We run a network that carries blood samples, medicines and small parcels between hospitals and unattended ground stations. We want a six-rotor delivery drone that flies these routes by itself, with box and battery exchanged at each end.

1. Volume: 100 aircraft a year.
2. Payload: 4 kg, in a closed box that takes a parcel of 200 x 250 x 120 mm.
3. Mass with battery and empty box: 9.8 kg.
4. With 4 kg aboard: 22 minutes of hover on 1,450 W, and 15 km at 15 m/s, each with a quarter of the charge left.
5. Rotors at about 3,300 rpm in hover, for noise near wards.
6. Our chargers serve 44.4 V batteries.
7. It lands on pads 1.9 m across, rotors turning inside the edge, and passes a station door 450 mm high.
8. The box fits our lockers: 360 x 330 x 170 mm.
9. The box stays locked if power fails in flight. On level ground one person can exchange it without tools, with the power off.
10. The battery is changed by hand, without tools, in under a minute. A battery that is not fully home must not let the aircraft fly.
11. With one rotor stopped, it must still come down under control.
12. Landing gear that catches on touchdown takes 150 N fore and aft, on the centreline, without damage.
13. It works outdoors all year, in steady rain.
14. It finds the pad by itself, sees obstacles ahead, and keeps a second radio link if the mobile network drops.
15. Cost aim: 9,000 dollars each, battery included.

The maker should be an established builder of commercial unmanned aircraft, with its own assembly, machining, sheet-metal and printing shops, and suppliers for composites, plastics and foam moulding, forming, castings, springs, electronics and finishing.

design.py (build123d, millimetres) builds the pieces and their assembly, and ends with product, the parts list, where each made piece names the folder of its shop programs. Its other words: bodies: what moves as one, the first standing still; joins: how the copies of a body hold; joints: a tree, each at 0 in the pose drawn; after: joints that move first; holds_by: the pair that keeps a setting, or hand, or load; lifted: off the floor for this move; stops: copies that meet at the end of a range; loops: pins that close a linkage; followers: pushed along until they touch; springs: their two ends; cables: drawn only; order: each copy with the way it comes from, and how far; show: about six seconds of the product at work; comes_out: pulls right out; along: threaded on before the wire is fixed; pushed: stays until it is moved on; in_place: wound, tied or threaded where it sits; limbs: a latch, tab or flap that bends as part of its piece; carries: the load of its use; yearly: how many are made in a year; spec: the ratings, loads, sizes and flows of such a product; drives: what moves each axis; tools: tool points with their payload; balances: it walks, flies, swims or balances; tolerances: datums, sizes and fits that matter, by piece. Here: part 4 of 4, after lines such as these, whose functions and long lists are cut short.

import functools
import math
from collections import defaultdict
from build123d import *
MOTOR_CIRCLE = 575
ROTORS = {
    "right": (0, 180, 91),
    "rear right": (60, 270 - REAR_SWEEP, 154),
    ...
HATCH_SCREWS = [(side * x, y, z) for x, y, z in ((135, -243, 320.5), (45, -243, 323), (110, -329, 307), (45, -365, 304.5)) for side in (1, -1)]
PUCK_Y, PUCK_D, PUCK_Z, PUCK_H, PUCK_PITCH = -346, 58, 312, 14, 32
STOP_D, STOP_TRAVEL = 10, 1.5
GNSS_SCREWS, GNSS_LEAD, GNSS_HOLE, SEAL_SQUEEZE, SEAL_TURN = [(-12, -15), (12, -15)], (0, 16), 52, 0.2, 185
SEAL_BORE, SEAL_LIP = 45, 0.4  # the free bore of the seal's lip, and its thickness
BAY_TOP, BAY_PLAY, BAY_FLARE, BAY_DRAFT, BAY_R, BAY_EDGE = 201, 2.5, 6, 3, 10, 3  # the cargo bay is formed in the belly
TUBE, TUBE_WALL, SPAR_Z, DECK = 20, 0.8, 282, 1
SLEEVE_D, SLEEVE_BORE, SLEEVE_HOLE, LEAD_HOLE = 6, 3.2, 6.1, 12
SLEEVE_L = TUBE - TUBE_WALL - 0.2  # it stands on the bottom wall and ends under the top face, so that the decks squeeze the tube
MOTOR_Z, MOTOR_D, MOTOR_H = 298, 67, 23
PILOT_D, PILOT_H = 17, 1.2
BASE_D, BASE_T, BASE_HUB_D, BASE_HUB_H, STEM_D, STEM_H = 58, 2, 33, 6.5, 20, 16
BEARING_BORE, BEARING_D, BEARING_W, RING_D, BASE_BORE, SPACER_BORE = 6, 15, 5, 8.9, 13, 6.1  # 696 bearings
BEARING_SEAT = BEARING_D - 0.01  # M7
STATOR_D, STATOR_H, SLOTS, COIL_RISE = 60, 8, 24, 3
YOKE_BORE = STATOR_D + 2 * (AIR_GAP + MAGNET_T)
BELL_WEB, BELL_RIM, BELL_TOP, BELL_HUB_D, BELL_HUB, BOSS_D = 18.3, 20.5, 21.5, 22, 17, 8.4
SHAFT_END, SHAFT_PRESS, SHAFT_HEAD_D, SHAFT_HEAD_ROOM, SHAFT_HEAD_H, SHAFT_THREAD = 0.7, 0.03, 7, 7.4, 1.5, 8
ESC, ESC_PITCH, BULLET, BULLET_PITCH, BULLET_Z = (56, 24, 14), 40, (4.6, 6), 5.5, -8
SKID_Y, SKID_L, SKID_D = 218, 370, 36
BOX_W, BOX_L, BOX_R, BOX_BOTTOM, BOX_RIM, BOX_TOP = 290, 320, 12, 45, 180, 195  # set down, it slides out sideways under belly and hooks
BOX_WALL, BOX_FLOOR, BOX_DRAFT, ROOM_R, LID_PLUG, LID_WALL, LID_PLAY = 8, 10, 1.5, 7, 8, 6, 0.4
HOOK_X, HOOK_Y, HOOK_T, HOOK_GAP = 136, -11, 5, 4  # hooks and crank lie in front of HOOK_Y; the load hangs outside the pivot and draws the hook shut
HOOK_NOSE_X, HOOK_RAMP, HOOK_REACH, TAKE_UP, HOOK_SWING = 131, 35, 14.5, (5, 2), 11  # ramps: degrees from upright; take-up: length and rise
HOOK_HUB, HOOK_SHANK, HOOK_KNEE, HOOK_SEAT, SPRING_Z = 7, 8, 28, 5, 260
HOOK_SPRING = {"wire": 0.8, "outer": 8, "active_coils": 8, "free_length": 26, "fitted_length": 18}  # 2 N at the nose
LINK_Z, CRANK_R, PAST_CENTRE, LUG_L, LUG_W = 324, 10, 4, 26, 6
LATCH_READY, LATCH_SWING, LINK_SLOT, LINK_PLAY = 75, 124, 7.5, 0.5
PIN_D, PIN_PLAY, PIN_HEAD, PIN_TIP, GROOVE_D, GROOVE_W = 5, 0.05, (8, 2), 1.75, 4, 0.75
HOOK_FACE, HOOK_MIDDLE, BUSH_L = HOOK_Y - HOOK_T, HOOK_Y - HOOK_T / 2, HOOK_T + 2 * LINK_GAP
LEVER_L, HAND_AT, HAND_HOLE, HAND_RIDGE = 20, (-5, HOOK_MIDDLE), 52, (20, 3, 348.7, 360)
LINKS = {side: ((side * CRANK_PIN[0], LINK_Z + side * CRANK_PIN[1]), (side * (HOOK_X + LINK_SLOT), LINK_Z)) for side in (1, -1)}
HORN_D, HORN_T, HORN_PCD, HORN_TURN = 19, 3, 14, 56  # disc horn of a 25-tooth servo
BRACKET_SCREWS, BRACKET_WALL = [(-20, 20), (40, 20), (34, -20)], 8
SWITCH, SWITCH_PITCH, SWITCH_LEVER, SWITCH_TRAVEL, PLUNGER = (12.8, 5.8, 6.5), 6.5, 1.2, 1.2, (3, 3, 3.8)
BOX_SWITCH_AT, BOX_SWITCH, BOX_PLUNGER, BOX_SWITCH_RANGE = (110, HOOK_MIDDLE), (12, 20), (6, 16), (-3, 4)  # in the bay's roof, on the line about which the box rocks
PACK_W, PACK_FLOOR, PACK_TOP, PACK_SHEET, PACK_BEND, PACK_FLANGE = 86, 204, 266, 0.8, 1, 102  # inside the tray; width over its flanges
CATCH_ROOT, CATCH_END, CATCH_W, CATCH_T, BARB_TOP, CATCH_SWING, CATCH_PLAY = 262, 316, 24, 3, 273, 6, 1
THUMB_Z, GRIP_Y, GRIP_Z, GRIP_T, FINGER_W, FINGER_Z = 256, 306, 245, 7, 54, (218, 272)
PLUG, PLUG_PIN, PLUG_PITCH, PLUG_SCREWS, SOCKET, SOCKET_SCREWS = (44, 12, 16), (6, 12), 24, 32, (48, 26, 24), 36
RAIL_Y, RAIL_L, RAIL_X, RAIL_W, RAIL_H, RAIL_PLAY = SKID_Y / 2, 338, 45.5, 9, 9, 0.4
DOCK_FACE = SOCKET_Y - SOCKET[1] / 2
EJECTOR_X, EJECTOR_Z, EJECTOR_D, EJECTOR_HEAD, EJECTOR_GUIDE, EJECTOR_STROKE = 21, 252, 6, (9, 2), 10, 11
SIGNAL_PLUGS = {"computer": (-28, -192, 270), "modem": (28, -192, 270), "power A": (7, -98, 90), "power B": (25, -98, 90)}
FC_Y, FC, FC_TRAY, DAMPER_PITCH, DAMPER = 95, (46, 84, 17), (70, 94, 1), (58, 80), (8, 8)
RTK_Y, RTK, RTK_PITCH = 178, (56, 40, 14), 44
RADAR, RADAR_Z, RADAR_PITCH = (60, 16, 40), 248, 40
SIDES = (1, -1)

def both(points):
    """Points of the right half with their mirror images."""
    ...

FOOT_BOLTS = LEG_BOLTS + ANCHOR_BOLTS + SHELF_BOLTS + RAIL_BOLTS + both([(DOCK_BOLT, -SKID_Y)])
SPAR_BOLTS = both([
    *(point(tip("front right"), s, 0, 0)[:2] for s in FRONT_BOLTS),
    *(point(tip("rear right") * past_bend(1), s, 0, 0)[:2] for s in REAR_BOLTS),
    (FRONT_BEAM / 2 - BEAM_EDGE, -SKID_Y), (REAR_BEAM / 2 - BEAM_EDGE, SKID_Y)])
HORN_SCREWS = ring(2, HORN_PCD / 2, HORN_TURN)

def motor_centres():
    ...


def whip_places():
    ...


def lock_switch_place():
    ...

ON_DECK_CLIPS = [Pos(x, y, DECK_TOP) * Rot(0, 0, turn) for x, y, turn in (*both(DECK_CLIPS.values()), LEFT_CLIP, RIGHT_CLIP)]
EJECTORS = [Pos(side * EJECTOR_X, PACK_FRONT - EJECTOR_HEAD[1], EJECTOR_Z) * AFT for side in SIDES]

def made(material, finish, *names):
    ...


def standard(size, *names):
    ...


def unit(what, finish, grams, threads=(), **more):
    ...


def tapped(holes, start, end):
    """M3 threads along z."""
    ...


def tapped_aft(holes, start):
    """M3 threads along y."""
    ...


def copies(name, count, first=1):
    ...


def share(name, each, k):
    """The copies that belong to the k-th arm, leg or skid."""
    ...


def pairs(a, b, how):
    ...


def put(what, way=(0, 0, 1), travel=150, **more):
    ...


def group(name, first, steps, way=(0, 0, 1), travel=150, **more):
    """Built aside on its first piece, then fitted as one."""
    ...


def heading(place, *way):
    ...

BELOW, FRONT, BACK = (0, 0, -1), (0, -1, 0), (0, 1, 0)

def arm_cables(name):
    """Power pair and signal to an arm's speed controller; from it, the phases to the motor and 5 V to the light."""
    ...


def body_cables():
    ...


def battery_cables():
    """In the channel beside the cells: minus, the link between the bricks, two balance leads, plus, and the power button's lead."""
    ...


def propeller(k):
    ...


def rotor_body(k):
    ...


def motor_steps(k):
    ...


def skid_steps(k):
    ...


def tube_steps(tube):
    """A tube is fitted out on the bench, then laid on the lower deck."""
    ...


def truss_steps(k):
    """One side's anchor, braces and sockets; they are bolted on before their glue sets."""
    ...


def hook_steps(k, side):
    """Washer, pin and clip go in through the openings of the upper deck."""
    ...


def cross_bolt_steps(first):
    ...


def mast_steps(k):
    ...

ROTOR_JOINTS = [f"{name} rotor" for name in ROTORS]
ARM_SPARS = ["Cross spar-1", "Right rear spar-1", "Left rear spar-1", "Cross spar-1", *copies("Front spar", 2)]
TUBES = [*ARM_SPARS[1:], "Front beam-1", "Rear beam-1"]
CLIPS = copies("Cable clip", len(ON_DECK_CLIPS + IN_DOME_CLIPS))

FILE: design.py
DECK_CLIP_COPIES, DOME_CLIP_COPIES = CLIPS[:len(ON_DECK_CLIPS)], CLIPS[len(ON_DECK_CLIPS):]
FEET, HATCH_COUNT = len(FOOT_BOLTS), len(HATCH_SCREWS)
HANDS = {"right": 1, "left": -1}
BATTERY_SCREWS = copies("Battery screw", 8)
MOTOR = "60 x 8 outrunner motor kit, 24 slots, 28 poles, 160 rpm/V, 44.4 V, 700 W"
SERVO_NAME = "metal-geared servo 40 x 20, 5 V, 2 N m, with potentiometer, turns unpowered at 0.3 N m or less"
SWITCH_NAME = "sealed subminiature switch 30 V 0.1 A, long overtravel"
BOX_SWITCH_NAME = "sealed snap-in plunger switch 30 V 0.1 A, 7 mm stroke"
NOSE_PUCK = "satellite receiver and compass 5 V, with latching stop button and gasket"
FULL_THRUST, SKID_KNOCK = 49, 150  # newtons: one rotor at 5000 rpm; the whole loaded weight, sideways on one skid
SHOW_SPEED = 720


def flight(seconds):
    """All six rotors after so many seconds; neighbours turn against each other."""
    return {joint: SHOW_SPEED * seconds for joint in ROTOR_JOINTS}


product = {
    "name": "Six-rotor delivery drone",
    "yearly": 100,
    "balances": True,
    "pieces": {
        **made("ASA", "white paint", "Upper shell", "Lower shell"),
        **made("PA12", "white paint", "Hatch", "Motor collar"),
        **made("PA12", "light grey paint", "Camera bar", "Chin pod"),
        **made("PA12", "black plastic", "Antenna mount", "Skid tee", "Box catch", "Battery front cap", "Battery tail cap"),
        **made("PA12", "grey plastic", "Hatch frame", "Arm rib", "Arm saddle", "Dome post", "Antenna mast", "Nose tray", "Leg socket", "Servo bracket",
               "Battery rail", "Battery dock", "Brace anchor", "Port ramp"),
        **made("aluminium 7075-T6", "anodised aluminium", "Lower deck", "Upper deck", "Cargo hook", "Latch crank", "Latch link"),
        **made("aluminium 7075-T6", "black anodised aluminium", "Motor bell"),
        **made("aluminium 6061-T6", "aluminium", "Cross spar", "Front spar", "Right rear spar", "Left rear spar", "Front beam", "Rear beam", "Sleeve",
               "Motor seat", "Bearing spacer", "Leg brace", "Ejector pin"),
        **made("aluminium 6061-T6", "black anodised aluminium", "Motor base", "Propeller plate", "Leg", "Skid"),
        **made("aluminium 5052-H32", "aluminium", "Controller tray", "Battery tray"),
        **made("stainless steel 303", "stainless steel", "Shaft washer", "Hook pin", "Link bush"),
        **made("stainless steel 420", "stainless steel", "Motor shaft"),
        **made("stainless steel 304", "stainless steel", "Hook spring", "Ejector spring"),
        **made("PC V0", "black plastic", "Battery cover", "Battery liner"),
        **made("PC", "clear", "Light cover"),
        **made("foam", "black foam", "Skid cushion", "Skid foot", "Cargo box", "Box lid", "Cell pad"),  # EPDM, bead EPP and soft PU
        **made("FR4", "green", "Distribution board", "Light board"),  # both varnished against rain
        **standard("ISO7380 M3x4", "Damper screw, thread lock", "Receiver screw, thread lock"),
        **standard("ISO7380 M3x6", "Seat screw, thread lock", "Puck screw, thread lock",
                   "Antenna screw, thread lock", "Board screw, thread lock", "Radar screw, thread lock", "Post screw, nylon patch"),
        **standard("ISO7380 M3x8", "Crank screw, thread lock", "Socket screw, thread lock", "Plug screw, thread lock", "Controller screw, thread lock",
                   "Shaft screw, thread lock", "Bay screw, nylon patch", "Bar screw, nylon patch"),
        **standard("ISO7380 M3x10", "Hatch screw, nylon patch", "Link screw, thread lock"),
        **standard("ISO7380 M3x25", "Light screw, nylon patch", "Shell screw, nylon patch"),
        **standard("ISO7380 M3x30", "Deck bolt", "Mast bolt, thread lock", "Leg bolt"),
        **standard("ISO7380 M3x35", "Foot bolt"),
        **standard("ISO4762 M3x12", "Motor screw, thread lock"),
        **standard("ISO4762 M3x14", "Propeller screw, thread lock"),
        **standard("ISO10511 M3", "Deck nut", "Foot nut", "Leg nut"),
        **standard("ISO7089 M3", "Bay washer", "Foot washer"),
        **standard("NYLON M3", "Hatch sealing washer"),
        **standard("TAPPING 2.9x9.5", "Bracket screw", "Servo screw", "Rail screw", "Tray screw", "Battery screw"),
        **standard("TAPPING 2.2x13", "Switch screw"),
        **standard("INSERT M3x6", "Hatch insert", "Mast insert", "Saddle insert", "Post insert", "Bay insert", "Bar insert"),
        **standard("STANDOFF M3x8", "Board standoff"),  # of the hardened grade, which clinches in 7075
        **standard("DIN6799 4", "Hook clip", "Ejector clip"),
        **standard("NYLON M5", "Hook washer"),
        **standard("BEARING 696", "Bearing outer ring", "Bearing inner ring"),
        "Motor stator": unit(MOTOR, "copper", 105),
        "Motor magnet ring": unit(MOTOR, "black paint", 52),
        "Propeller CCW": unit("folding carbon propeller 21 x 6.5, anticlockwise", "black plastic", 42),
        "Propeller CW": unit("folding carbon propeller 21 x 6.5, clockwise", "black plastic", 42),
        "Speed controller": unit("sensorless brushless speed controller 12S 40 A, with three 3.5 bullet sockets and 5 V light output", "black anodised aluminium", 50,
                                 tapped(both([(ESC_PITCH / 2, 0)]), 0, -7)),
        "Flight controller": unit("flight controller 5 V 3 W, three inertial units, two barometers, on foam tape", "dark grey plastic", 75),
        "Damper": unit("soft rubber damper 8 x 8, 0.8 N/mm, M3 both ends", "black rubber", 1.5, tapped([(0, 0)], 0, 3.6) + tapped([(0, 0)], DAMPER[1], DAMPER[1] - 3.6),
                       material="rubber"),
        "Mission computer": unit("mission computer 12 V 15 W, with heat sink and fan", "black anodised aluminium", 170),
        "Modem": unit("5G modem 12 V 6 W", "aluminium", 65),
        "Control radio": unit("control and telemetry radio 900 MHz, 5 V 1 W, with antenna, on foam tape", "black plastic", 16),
        "Satellite receiver": unit("two-antenna RTK receiver 5 V 1 W", "dark grey plastic", 35, tapped(both([(RTK_PITCH / 2, 0)]), 0, 5)),
        "Satellite antenna": unit("helical satellite antenna, sealed", "white plastic", 28, tapped(GNSS_SCREWS, 0, 5)),
        "Nose puck": unit(NOSE_PUCK, "white plastic", 34, tapped(both([(PUCK_PITCH / 2, 0)]), 0, 5)),
        "Stop button": unit(NOSE_PUCK, "red plastic", 1),
        "Cellular antenna": unit("stub antenna 5G, sealed", "black plastic", 8),
        "Stereo camera": unit("camera 5 V 1 W with M12 lens, sealed", "black plastic", 14),
        "Landing camera": unit("camera 5 V 1 W with M12 lens, sealed, wide angle", "black plastic", 14),
        "Height lidar": unit("ranging lidar 5 V 0.5 W", "black plastic", 4),
        "Obstacle radar": unit("radar 77 GHz, 12 V 2 W", "black plastic", 45, tapped(both([(RADAR_PITCH / 2, 0)]), 0, 5)),
        "Latch servo": unit(SERVO_NAME, "black plastic", 58),
        "Servo output": unit(SERVO_NAME, "aluminium", 4, tapped(HORN_SCREWS, 0, -HORN_T)),
        "Latch switch": unit(SWITCH_NAME, "black plastic", 1),
        "Switch plunger": unit(SWITCH_NAME, "white plastic", 0.1),
        "Box switch": unit(BOX_SWITCH_NAME, "black plastic", 3),
        "Box switch plunger": unit(BOX_SWITCH_NAME, "white plastic", 0.5),
        "Power button": unit("sealed snap-in push button 30 V 0.1 A, under a rubber dome", "black plastic", 3),
        "Box strap": unit("hook-and-loop strap 20 x 950", "black fabric", 8, material="fabric"),
        "Bay pad": unit("soft PU foam pad 20 x 20 x 8, self-adhesive", "black foam", 0.2, material="foam"),
        "Intake filter": unit("open-cell filter foam 3 thick, with adhesive edge", "black foam", 0.6, material="foam"),
        "Belly plug": unit("blanking grommet for a hole of 20 in sheet of 1 to 1.5", "white rubber", 1, material="rubber EPDM"),
        "Hand plug": unit(f"soft blanking plug with pull ridge, for a hole of {HAND_HOLE} in sheet of 1.2", "white rubber", 10, material="rubber EPDM"),
        "Battery cells": unit("lithium polymer pack 6S, 22.2 V 16 Ah, with thermistor", "blue plastic", 1650),
        "Battery management board": unit("battery management board 12S 120 A: protection, fuse, pre-charge and main switch", "aluminium", 70),
        "Battery plug": unit("blind-mate battery plug 60 V 120 A", "black plastic", 30, tapped_aft([(0, s * PLUG_SCREWS / 2) for s in SIDES], 0)),
        "Battery socket": unit("blind-mate battery socket 60 V 120 A, with floating contacts", "black plastic", 45,
                               tapped_aft(both([(SOCKET_SCREWS / 2, 0)]), -SOCKET[1] / 2)),
        "Arm plug": unit("XT30PW socket with its plug, 30 A", "yellow plastic", 3),
        "Signal plug": unit("JST PH socket with its plug, four ways", "white plastic", 0.6),
        "Hatch gasket": unit("soft EPDM foam tape 5 x 3, self-adhesive", "black foam", 2, material="foam"),
        "Antenna seal": unit(f"thin-lipped grommet for a hole of 52 in sheet of 1.2, lip {SEAL_BORE} when free", "white rubber", 1.5, material="rubber EPDM"),
        "Cable clip": unit("self-adhesive nylon cable saddle", "white plastic", 0.4),
        "Lead grommet": unit("grommet for a hole of 12 in sheet of 0.8", "black rubber", 0.3, material="rubber EPDM"),
        "Motor lead bush": unit("silicone cable bush for a hole of 8", "black rubber", 0.1, material="silicone"),
        "Skid plug": unit("rubber plug for tube 16 x 1", "black rubber", 2, material="rubber EPDM"),
    },
    "bodies": {
        "frame": ["Lower deck-1"],
        **{joint: rotor_body(k) for k, joint in enumerate(ROTOR_JOINTS)},
        "crank": ["Latch crank-1", "Servo output-1", *copies("Crank screw, thread lock", 2),
                  *(f"{name}-{k}" for name in ("Link bush", "Link screw, thread lock") for k in (1, 3))],
        **{f"{hand} link": [f"Latch link-{k}", f"Link bush-{2 * k}", f"Link screw, thread lock-{2 * k}"] for k, hand in enumerate(HANDS, 1)},
        **{f"{hand} hook": [f"Cargo hook-{k}"] for k, hand in enumerate(HANDS, 1)},
        "lock switch": ["Switch plunger-1"],
        "box switch": ["Box switch plunger-1"],
        **{f"{hand} ejector": [f"Ejector pin-{k}", f"Ejector clip-{k}"] for k, hand in enumerate(HANDS, 1)},
        "stop button": ["Stop button-1"],
        "box": ["Cargo box-1", "Box lid-1", *copies("Box catch", 2), *copies("Box strap", 2)],
        "battery": [*(f"Battery {name}-1" for name in ("tray", "cover", "liner", "front cap", "tail cap", "plug", "management board")), *BATTERY_SCREWS,
                    *copies("Plug screw, thread lock", 2), *copies("Battery cells", 2), *copies("Cell pad", 2), "Power button-1"],
    },
    "joins": [
        *pairs(copies("Motor stator", 6), copies("Motor base", 6), "glue"),
        *pairs(copies("Motor magnet ring", 6), copies("Motor bell", 6), "glue"),
        *pairs(copies("Motor shaft", 6), copies("Motor bell", 6), "press"),
        *pairs(copies("Motor lead bush", 6), copies("Motor base", 6), "press"),
        *pairs(copies("Bearing outer ring", 12), sorted(copies("Motor base", 6) * 2), "press"),
        # Structural epoxy carries the shear between tubes and decks, out to the flanges' ends; bolts, ribs and saddles keep it from peeling
        *(join for plate in ("Lower deck-1", "Upper deck-1") for join in pairs(TUBES, [plate], "glue")),
        # The same epoxy, on abraded and primed faces, leads each motor seat's load into its spar's side walls; the two screws locate and secure it
        *pairs(copies("Motor seat", 6), ARM_SPARS, "glue"),
        *pairs(copies("Leg brace", 4), copies("Leg socket", 4), "glue"),
        *pairs(copies("Leg brace", 4), copies("Brace anchor", 2), "glue"),
        *pairs(copies("Motor collar", 6), copies("Motor seat", 6), "glue"),
        *pairs(copies("Lead grommet", 6), ARM_SPARS, "snap"),
        *pairs([*copies("Arm saddle", 6), *copies("Dome post", 4), *DOME_CLIP_COPIES, "Hatch frame-1", "Antenna mount-1"], ["Upper shell-1"], "glue"),
        *pairs([*copies("Arm rib", 6), *copies("Bay pad", 4), "Camera bar-1", "Chin pod-1", "Port ramp-1", "Intake filter-1"], ["Lower shell-1"], "glue"),
        ["Chin pod-1", "Camera bar-1", "glue"],
        *pairs([*copies("Belly plug", 4), "Box switch-1"], ["Lower shell-1"], "snap"),
        *pairs([*copies("Antenna seal", 2), "Hand plug-1"], ["Upper shell-1"], "snap"),
        *pairs([*DECK_CLIP_COPIES, "Control radio-1"], ["Upper deck-1"], "glue"),
        # Antennas, cameras, lidar and light boards are bedded in silicone, which seals them and can be cut
        *pairs(copies("Cellular antenna", 2), ["Antenna mount-1"], "glue"),
        *pairs(copies("Stereo camera", 2), ["Camera bar-1"], "glue"),
        *pairs(["Landing camera-1", "Height lidar-1"], ["Chin pod-1"], "glue"),
        ["Hatch gasket-1", "Hatch frame-1", "glue"],
        ["Flight controller-1", "Controller tray-1", "glue"],
        *pairs(copies("Light board", 6), copies("Light cover", 6), "glue"),
        # The knurled inserts are melted in
        *pairs(copies("Hatch insert", HATCH_COUNT), ["Hatch frame-1"], "press"),
        *pairs(copies("Saddle insert", 12), sorted(copies("Arm saddle", 6) * 2), "press"),
        *pairs(copies("Post insert", 4), copies("Dome post", 4), "press"),
        *pairs(copies("Bay insert", 4), copies("Leg socket", 4), "press"),
        *pairs(copies("Bar insert", 4), ["Camera bar-1"], "press"),
        *pairs(copies("Mast insert", 4), sorted(copies("Antenna mast", 2) * 2), "press"),
        *pairs(copies("Board standoff", 4), ["Upper deck-1"], "press"),
        *pairs(copies("Arm plug", 6) + copies("Signal plug", len(SIGNAL_PLUGS)), ["Distribution board-1"], "solder"),
        *[join for name, how in (("Skid tee", "glue"), ("Skid foot", "glue"), ("Skid plug", "press"))
          for join in pairs(copies(name, 4), sorted(copies("Skid", 2) * 2), how)],
        *pairs(copies("Skid cushion", 2), copies("Skid", 2), "glue"),
        *pairs(copies("Box catch", 2), ["Cargo box-1"], "glue"),
        ["Box lid-1", "Cargo box-1", "rests"],
        *pairs(copies("Box strap", 2), ["Cargo box-1"], "tie"),
        *pairs([*copies("Battery cells", 2), "Battery liner-1"], ["Battery tray-1"], "glue"),
        *pairs(copies("Cell pad", 2), ["Battery cover-1"], "glue"),
        ["Battery cover-1", "Battery tray-1", "glue"],  # elastic, along the flanges, which leave no room for heads
        ["Battery management board-1", "Battery front cap-1", "glue"],
        ["Power button-1", "Battery tail cap-1", "snap"],
    ],
    "joints": [
        *[{"name": joint, "type": "hinge", "on": "frame", "moves": joint, "at": [x, y, MOTOR_Z], "axis": [0, 0, (-1) ** k]}
          for k, (joint, (x, y)) in enumerate(zip(ROTOR_JOINTS, motor_centres()))],
        {"name": "latch", "type": "hinge", "on": "frame", "moves": "crank", "at": [0, HOOK_FACE, LINK_Z], "axis": list(FRONT), "range": [0, LATCH_SWING]},
        *[{"name": f"{hand} link", "type": "hinge", "on": "crank", "moves": f"{hand} link", "at": [LINKS[side][0][0], HOOK_FACE, LINKS[side][0][1]],
           "axis": list(FRONT)} for hand, side in HANDS.items()],
        *[{"name": f"{hand} hook", "type": "hinge", "on": "frame", "moves": f"{hand} hook", "at": [side * HOOK_X, HOOK_Y, SPAR_Z], "axis": [0, -side, 0],
           "range": [0, HOOK_SWING], "after": {"latch": LATCH_READY}} for hand, side in HANDS.items()],
        {"name": "lock switch", "type": "slide", "on": "frame", "moves": "lock switch", "at": list(lock_switch_place().position), "axis": [1, 0, 0],
         "range": [0, SWITCH_TRAVEL]},
        {"name": "box switch", "type": "slide", "on": "frame", "moves": "box switch", "at": [*BOX_SWITCH_AT, BAY_TOP], "axis": list(BELOW),
         "range": list(BOX_SWITCH_RANGE)},
        *[{"name": f"{hand} ejector", "type": "slide", "on": "frame", "moves": f"{hand} ejector", "at": [side * EJECTOR_X, DOCK_FACE, EJECTOR_Z],
           "axis": list(BACK), "range": [-CATCH_PLAY, EJECTOR_STROKE]} for hand, side in HANDS.items()],
        {"name": "stop button", "type": "slide", "on": "frame", "moves": "stop button", "at": [0, PUCK_Y, PUCK_Z + PUCK_H], "axis": list(BELOW),
         "range": [0, STOP_TRAVEL], "holds_by": ["Stop button-1", "Nose puck-1"]},
        {"name": "box", "type": "slide", "on": "frame", "moves": "box", "at": [0, 0, BOX_TOP], "axis": list(BELOW), "range": [0, 200],
         "after": {"latch": LATCH_SWING}, "comes_out": True, "lifted": True, "holds_by": ["Cargo hook-1", "Box catch-1"]},
        {"name": "battery", "type": "slide", "on": "frame", "moves": "battery", "at": [0, RAIL_Y, PACK_TOP], "axis": list(BACK), "range": [-CATCH_PLAY, 520],
         "after": {"catch": CATCH_SWING}, "comes_out": True, "holds_by": ["Battery tail cap-1", "Lower deck-1"]},
    ],
    "loops": [{"between": [f"{hand} hook", f"{hand} link"], "type": "slot", "at": [LINKS[side][1][0], HOOK_MIDDLE, LINK_Z], "axis": list(FRONT), "along": [1, 0, 0]}
              for hand, side in HANDS.items()],
    "followers": [
        {"joint": "lock switch", "between": ["Switch plunger-1", "Latch crank-1"], "toward": 1},
        {"joint": "box switch", "between": ["Box switch plunger-1", "Box lid-1"], "toward": 1},
        *[{"joint": f"{hand} hook", "between": [f"Cargo hook-{k}", f"Link bush-{2 * k}"], "pushed": True} for k, hand in enumerate(HANDS, 1)],
        *[{"joint": f"{hand} ejector", "between": [f"Ejector pin-{k}", "Battery front cap-1"], "toward": 1} for k, hand in enumerate(HANDS, 1)],
    ],
    "springs": [
        *[{"copy": f"Hook spring-{k}", "from": [f"{hand} hook", [side * (HOOK_X + HOOK_SEAT), HOOK_MIDDLE, SPRING_Z]],
           "to": ["frame", [side * (HOOK_X + HOOK_SEAT + HOOK_SPRING["fitted_length"]), HOOK_MIDDLE, SPRING_Z]]} for k, (hand, side) in enumerate(HANDS.items(), 1)],
        *[{"copy": f"Ejector spring-{k}", "from": [f"{hand} ejector", list(EJECTORS[k - 1].position)], "to": ["frame", [side * EJECTOR_X, DOCK_FACE, EJECTOR_Z]]}
          for k, (hand, side) in enumerate(HANDS.items(), 1)],
    ],
    "limbs": [{"name": "catch", "of": "Battery tail cap-1",
               "box": [[-CATCH_W / 2 - 0.5, CATCH_ROOT, THUMB_Z - CATCH_T - 0.5], [CATCH_W / 2 + 0.5, CATCH_END + 0.5, BARB_TOP + 0.2]],
               "at": [0, CATCH_ROOT, PACK_TOP - CATCH_T / 2], "axis": [-1, 0, 0], "range": [0, CATCH_SWING]}],
    "stops": [
        {"joint": "latch", "at": 0, "between": ["Latch crank-1", "Servo bracket-1"]},
        {"joint": "box", "at": 0, "between": ["Box lid-1", "Bay pad-1"]},
        {"joint": "battery", "at": -CATCH_PLAY, "between": ["Battery front cap-1", "Battery dock-1"]},
        *[{"joint": f"{hand} hook", "at": 0, "between": [f"Cargo hook-{k}", f"Brace anchor-{k}"]} for k, hand in enumerate(HANDS, 1)],
        *[{"joint": f"{hand} ejector", "at": EJECTOR_STROKE, "between": [f"Ejector clip-{k}", "Battery dock-1"]} for k, hand in enumerate(HANDS, 1)],
    ],
    "drives": [
        *[{"joint": joint, "by": [f"Motor stator-{k}", f"Motor magnet ring-{k}"], "rated": 0.7, "peak": 1.3, "speed": 30000}
          for k, joint in enumerate(ROTOR_JOINTS, 1)],
        {"joint": "latch", "by": ["Latch servo-1", "Servo output-1"], "rated": 1, "peak": 2, "speed": 150},
    ],
    "tools": [{"on": "Cargo box-1", "at": [0, 0, BOX_BOTTOM + BOX_FLOOR], "payload_kg": 4}],
    "carries": [{"on": ["Cargo box-1"], "newtons": 40}],
    # Rails:
    #   44.4 V, 41 A in loaded hover and 114 A at peak: two packs in series, management board (main switch; its fuse opens only on a short), plug and
    #     socket, 10 AWG pair, distribution board
    #   12 V 3 A, converter on the distribution board, 2.3 A drawn: mission computer with its fan, radar, three cameras and lidar (21 W), modem (6 W)
    #   5 V A and 5 V B, 2 A each, two converters on that board: both to the flight controller, which passes B on to the latch servo (1.7 A stalled)
    #   5 V 0.1 A from each speed controller: the light under its motor
    # Loads and inputs:
    #   each motor: its speed controller (40 A), by three 16 AWG phase leads in the spar (22 A at peak), with bullet plugs
    #   each speed controller: a 30 A fuse of its own, an XT30 pair (it is set to draw 19 A at most) and a signal lead from the flight controller
    #   latch servo with its potentiometer, lock switch, satellite receiver, nose puck, control radio, the pack's data contacts: flight controller,
    #     one lead each
    #   both satellite antennas: receiver, by coaxial leads
    #   box switch, three cameras, lidar, radar, modem: mission computer, one lead each; both cellular antennas: modem, by coaxial leads
    #   mission computer: flight controller, by a serial lead
    #   stop button: the flight controller's safety input, by the puck's lead. Pressed, it cuts the outputs to all six drives and leaves the latch
    #     powered, for loading; a broken lead stops nothing in flight. Rotors that turn are stopped from afar, by control radio or modem.
    #   power button: management board, whose main switch latches by itself and does not open under flight current. It switches on, and the flight
    #     controller arms, only while the data contacts meet, which they do only with the catch caught.
    # A lead of several cores is drawn as one, and the keyed plugs that go into bought units are left out
    "cables": [*(lead for name in ROTORS for lead in arm_cables(name)), *body_cables(), *battery_cables()],
    "order": [
        # A jig pins the lower deck, and nests each tube and motor seat until the deck bolts are tight and the epoxy has set
        {"put": ["Lower deck-1"]}, *(step for tube in TUBES for step in tube_steps(tube)),
        *group("upper deck", "Upper deck-1", [
            put(copies("Board standoff", 4)), put(copies("Damper", 4)), put(copies("Damper screw, thread lock", 8)[0::2], BELOW),
            put(["Satellite receiver-1", "Control radio-1"]), put(copies("Receiver screw, thread lock", 2), BELOW),
            *(step for k in range(1, 5) for step in group(f"post {k}", f"Dome post-{k}", [put(f"Post insert-{k}", BELOW)])),
            put(copies("Post screw, nylon patch", 4), BELOW),
            *group("latch drive", "Servo bracket-1", [
                put(["Latch servo-1", "Servo output-1"], FRONT), put(copies("Servo screw", 4), FRONT), put(["Latch switch-1", "Switch plunger-1"], FRONT),
                put(copies("Switch screw", 2), FRONT), put("Latch crank-1", FRONT), put(copies("Crank screw, thread lock", 2), FRONT)]),
            put(copies("Bracket screw", len(BRACKET_SCREWS)), BELOW)]),
        put(copies("Deck bolt", len(SPAR_BOLTS))), put(copies("Deck nut", len(SPAR_BOLTS)), BELOW),
        *truss_steps(0), *truss_steps(1), put(copies("Battery rail", 2), BELOW),
        *group("nose tray", "Nose tray-1", [put("Obstacle radar-1", FRONT), put(copies("Radar screw, thread lock", 2), BACK, 60)], BELOW),
        *group("dock", "Battery dock-1", [put("Battery socket-1", BACK), put(copies("Socket screw, thread lock", 2), FRONT)], BELOW),
        put(copies("Foot bolt", FEET)), put(copies("Foot washer", FEET), BELOW), put(copies("Foot nut", FEET), BELOW), put(copies("Rail screw", 2)),
        put(["Mission computer-1", "Modem-1"]), put(copies("Tray screw", 8)),
        put(copies("Ejector spring", 2), BACK, 60), put(copies("Ejector pin", 2), BACK, 80), put(copies("Ejector clip", 2), BELOW, 60),
        *(step for k, side in enumerate(SIDES, 1) for step in hook_steps(k, side)),
        put(copies("Latch link", 2), FRONT), *(put(copies(name, 4)[k::2], way, 60) for k, way in enumerate((FRONT, BACK)) for name in ("Link bush", "Link screw, thread lock")),
        *mast_steps(0), *mast_steps(1), put(copies("Mast bolt, thread lock", 4), BELOW),
        *group("distribution", "Distribution board-1", [put(copies("Arm plug", 6) + copies("Signal plug", len(SIGNAL_PLUGS)))]),
        put(copies("Board screw, thread lock", 4)), put(DECK_CLIP_COPIES),
        put("Controller tray-1"), put(copies("Damper screw, thread lock", 8)[1::2]), put("Flight controller-1"),
        put(copies("Leg", 4), BELOW),
        *cross_bolt_steps(1),
        # The motors' leads are drawn through the spars and plugged in while the arms lie open
        *(step for k in range(6) for step in motor_steps(k)), put(copies("Light screw, nylon patch", 12), BELOW),
        *(step for k in range(6) for step in group(f"saddle {k + 1}", f"Arm saddle-{k + 1}", [put(share("Saddle insert", 2, k), BELOW)])),
        put(copies("Arm rib", 6), BELOW), put(copies("Shell screw, nylon patch", 12), BELOW),
        # The lower shell is bonded onto its ribs in place. With battery and skids off and the screws of ribs, bay and camera bar out, it comes down
        # over legs and lights.
        *group("lower shell", "Lower shell-1", [
            {"group": "stereo pair", "steps": [{"put": ["Camera bar-1"]}, put(copies("Bar insert", 4)), put(copies("Stereo camera", 2), BACK)]},
            {"put": ["@stereo pair"], "path": [[0, 60, 0], [0, 0, 150]]},
            *group("chin", "Chin pod-1", [put(["Landing camera-1", "Height lidar-1"])], BELOW), put(["Port ramp-1", "Intake filter-1"]),
            put([*copies("Bay pad", 4), *copies("Belly plug", 4)], BELOW), put(["Box switch-1", "Box switch plunger-1"], BELOW)], BELOW, 300),
        put(copies("Bay washer", 4), BELOW), put(copies("Bay screw, nylon patch", 4), BELOW), put(copies("Bar screw, nylon patch", 4)),
        *skid_steps(0), *skid_steps(1), *cross_bolt_steps(5),
        # Each rotor is balanced with its propeller to 5 g mm, as it passes through the frame's modes in run-up and near full thrust
        put([propeller(k) for k in range(6)]), put(copies("Propeller plate", 6)), put(copies("Propeller screw, thread lock", 12)),
        # The upper shell is bonded onto its saddles and posts in place. With their sixteen screws out, its leads unplugged under the hatch and
        # the blades turned across the arms, it lifts off past the motors.
        *group("upper shell", "Upper shell-1", [
            put(DOME_CLIP_COPIES, BELOW),
            put([*copies("Antenna seal", 2), "Hand plug-1"]), *group("hatch frame", "Hatch frame-1", [put(copies("Hatch insert", HATCH_COUNT))], BELOW),
            *group("fork", "Antenna mount-1", [put(f"Cellular antenna-{k}", heading(place, 0, 0, 1)) for k, place in enumerate(whip_places(), 1)])]),
        put("Hatch gasket-1"), *group("hatch", "Hatch-1", [put(["Nose puck-1", "Stop button-1"]), put(copies("Puck screw, thread lock", 2), BELOW)]),
        put(copies("Hatch sealing washer", HATCH_COUNT)), put(copies("Hatch screw, nylon patch", HATCH_COUNT)),
        *group("battery", "Battery tray-1", [
            put("Battery liner-1"), put(copies("Battery cells", 2)),
            *group("front cap", "Battery front cap-1", [put("Battery plug-1", BACK), put(copies("Plug screw, thread lock", 2), FRONT),
                                                        put("Battery management board-1", BACK)], FRONT),
            *group("tail cap", "Battery tail cap-1", [put("Power button-1", BACK)], BACK),
            *[put(BATTERY_SCREWS[k:4:2], (side, 0, 0)) for k, side in enumerate(SIDES)],
            put(copies("Cell pad", 2)), put("Battery cover-1"), put(BATTERY_SCREWS[4:])], BACK, 520),
        # With the crank at LATCH_READY, the box clicks in past the hooks
        *group("box", "Cargo box-1", [*(put(f"Box catch-{k}", (side, 0, 0)) for k, side in enumerate(SIDES, 1)), put("Box lid-1"),
                                      {"put": copies("Box strap", 2), "in_place": "tied"}], BELOW, 200),
    ],
    "show": [
        {"light": True, "move": flight(2.5), "seconds": 2.5, "steady": True},
        {"move": {**flight(4), "latch": LATCH_SWING}, "seconds": 1.5, "steady": True},
        {"move": {**flight(6), "latch": LATCH_SWING, "box": 200}, "seconds": 2, "steady": True},
    ],

    "spec": {"grams": 9800, "volts": 44.4, "watts": 1450, "run_hours": 0.37, "rpm": 3300, "use": "outdoor",
             "loads": [{"on": "Motor bell-1", "newtons": FULL_THRUST, "way": [0, 0, 1], "at": [MOTOR_CIRCLE, 0, MOTOR_Z + MOTOR_H]},  # and so on each rotor
                       {"on": "Skid-1", "newtons": SKID_KNOCK, "way": list(BACK), "at": [0, -SKID_Y, SKID_D / 2]}]},
    "tolerances": {
        "Motor base": {"general": "ISO 2768-mK", "datums": [[BASE_D / 2 - 1, 0, 0], [(PILOT_D - PIN_PLAY) / 2, 0, -PILOT_H / 2]],
                       "features": [*({"at": [BEARING_SEAT / 2, 0, z], "size": "JS6", "ra": 0.8} for z in (BEARING_W / 2, STEM_H - BEARING_W / 2)),
                                    *({"at": [(BEARING_SEAT + BASE_BORE) / 4, 0, z], "place": 0.02} for z in (BEARING_W, STEM_H - BEARING_W)),
                                    {"at": [(PILOT_D - PIN_PLAY) / 2, 0, -PILOT_H / 2], "size": "h7"},
                                    {"at": [(STEM_D - PIN_PLAY) / 2, 0, BASE_HUB_H + STATOR_H / 2], "size": "h7", "position": 0.05}]},
        "Motor bell": {"general": "ISO 2768-fH", "datums": [[BEARING_BORE / 2, 0, BELL_WEB]],
                       "features": [{"at": [BEARING_BORE / 2, 0, BELL_WEB], "size": "H7"},
                                    {"at": [(YOKE_BORE - PIN_PLAY) / 2, 0, BELL_RIM - 1], "size": "h7", "position": 0.05}]},
        "Sleeve": {"general": "ISO 2768-fH", "datums": [[(SLEEVE_D + SLEEVE_BORE) / 4, 0, 0]],
                   "features": [{"at": [(SLEEVE_D + SLEEVE_BORE) / 4, 0, SLEEVE_L], "place": 0.1}]},
        "Motor shaft": {"general": "ISO 2768-mK", "features": [{"at": [BEARING_BORE / 2, 0, STEM_H - 2], "size": "h6", "ra": 0.8},
                                                               {"at": [(BEARING_BORE + SHAFT_PRESS) / 2, 0, BELL_WEB], "size": "h6"}]},
        "Bearing spacer": {"general": "ISO 2768-fH", "datums": [[(BOSS_D + SPACER_BORE) / 4, 0, 0]],
                           "features": [{"at": [(BOSS_D + SPACER_BORE) / 4, 0, STEM_H - 2 * BEARING_W], "place": 0.02}]},
    },
}
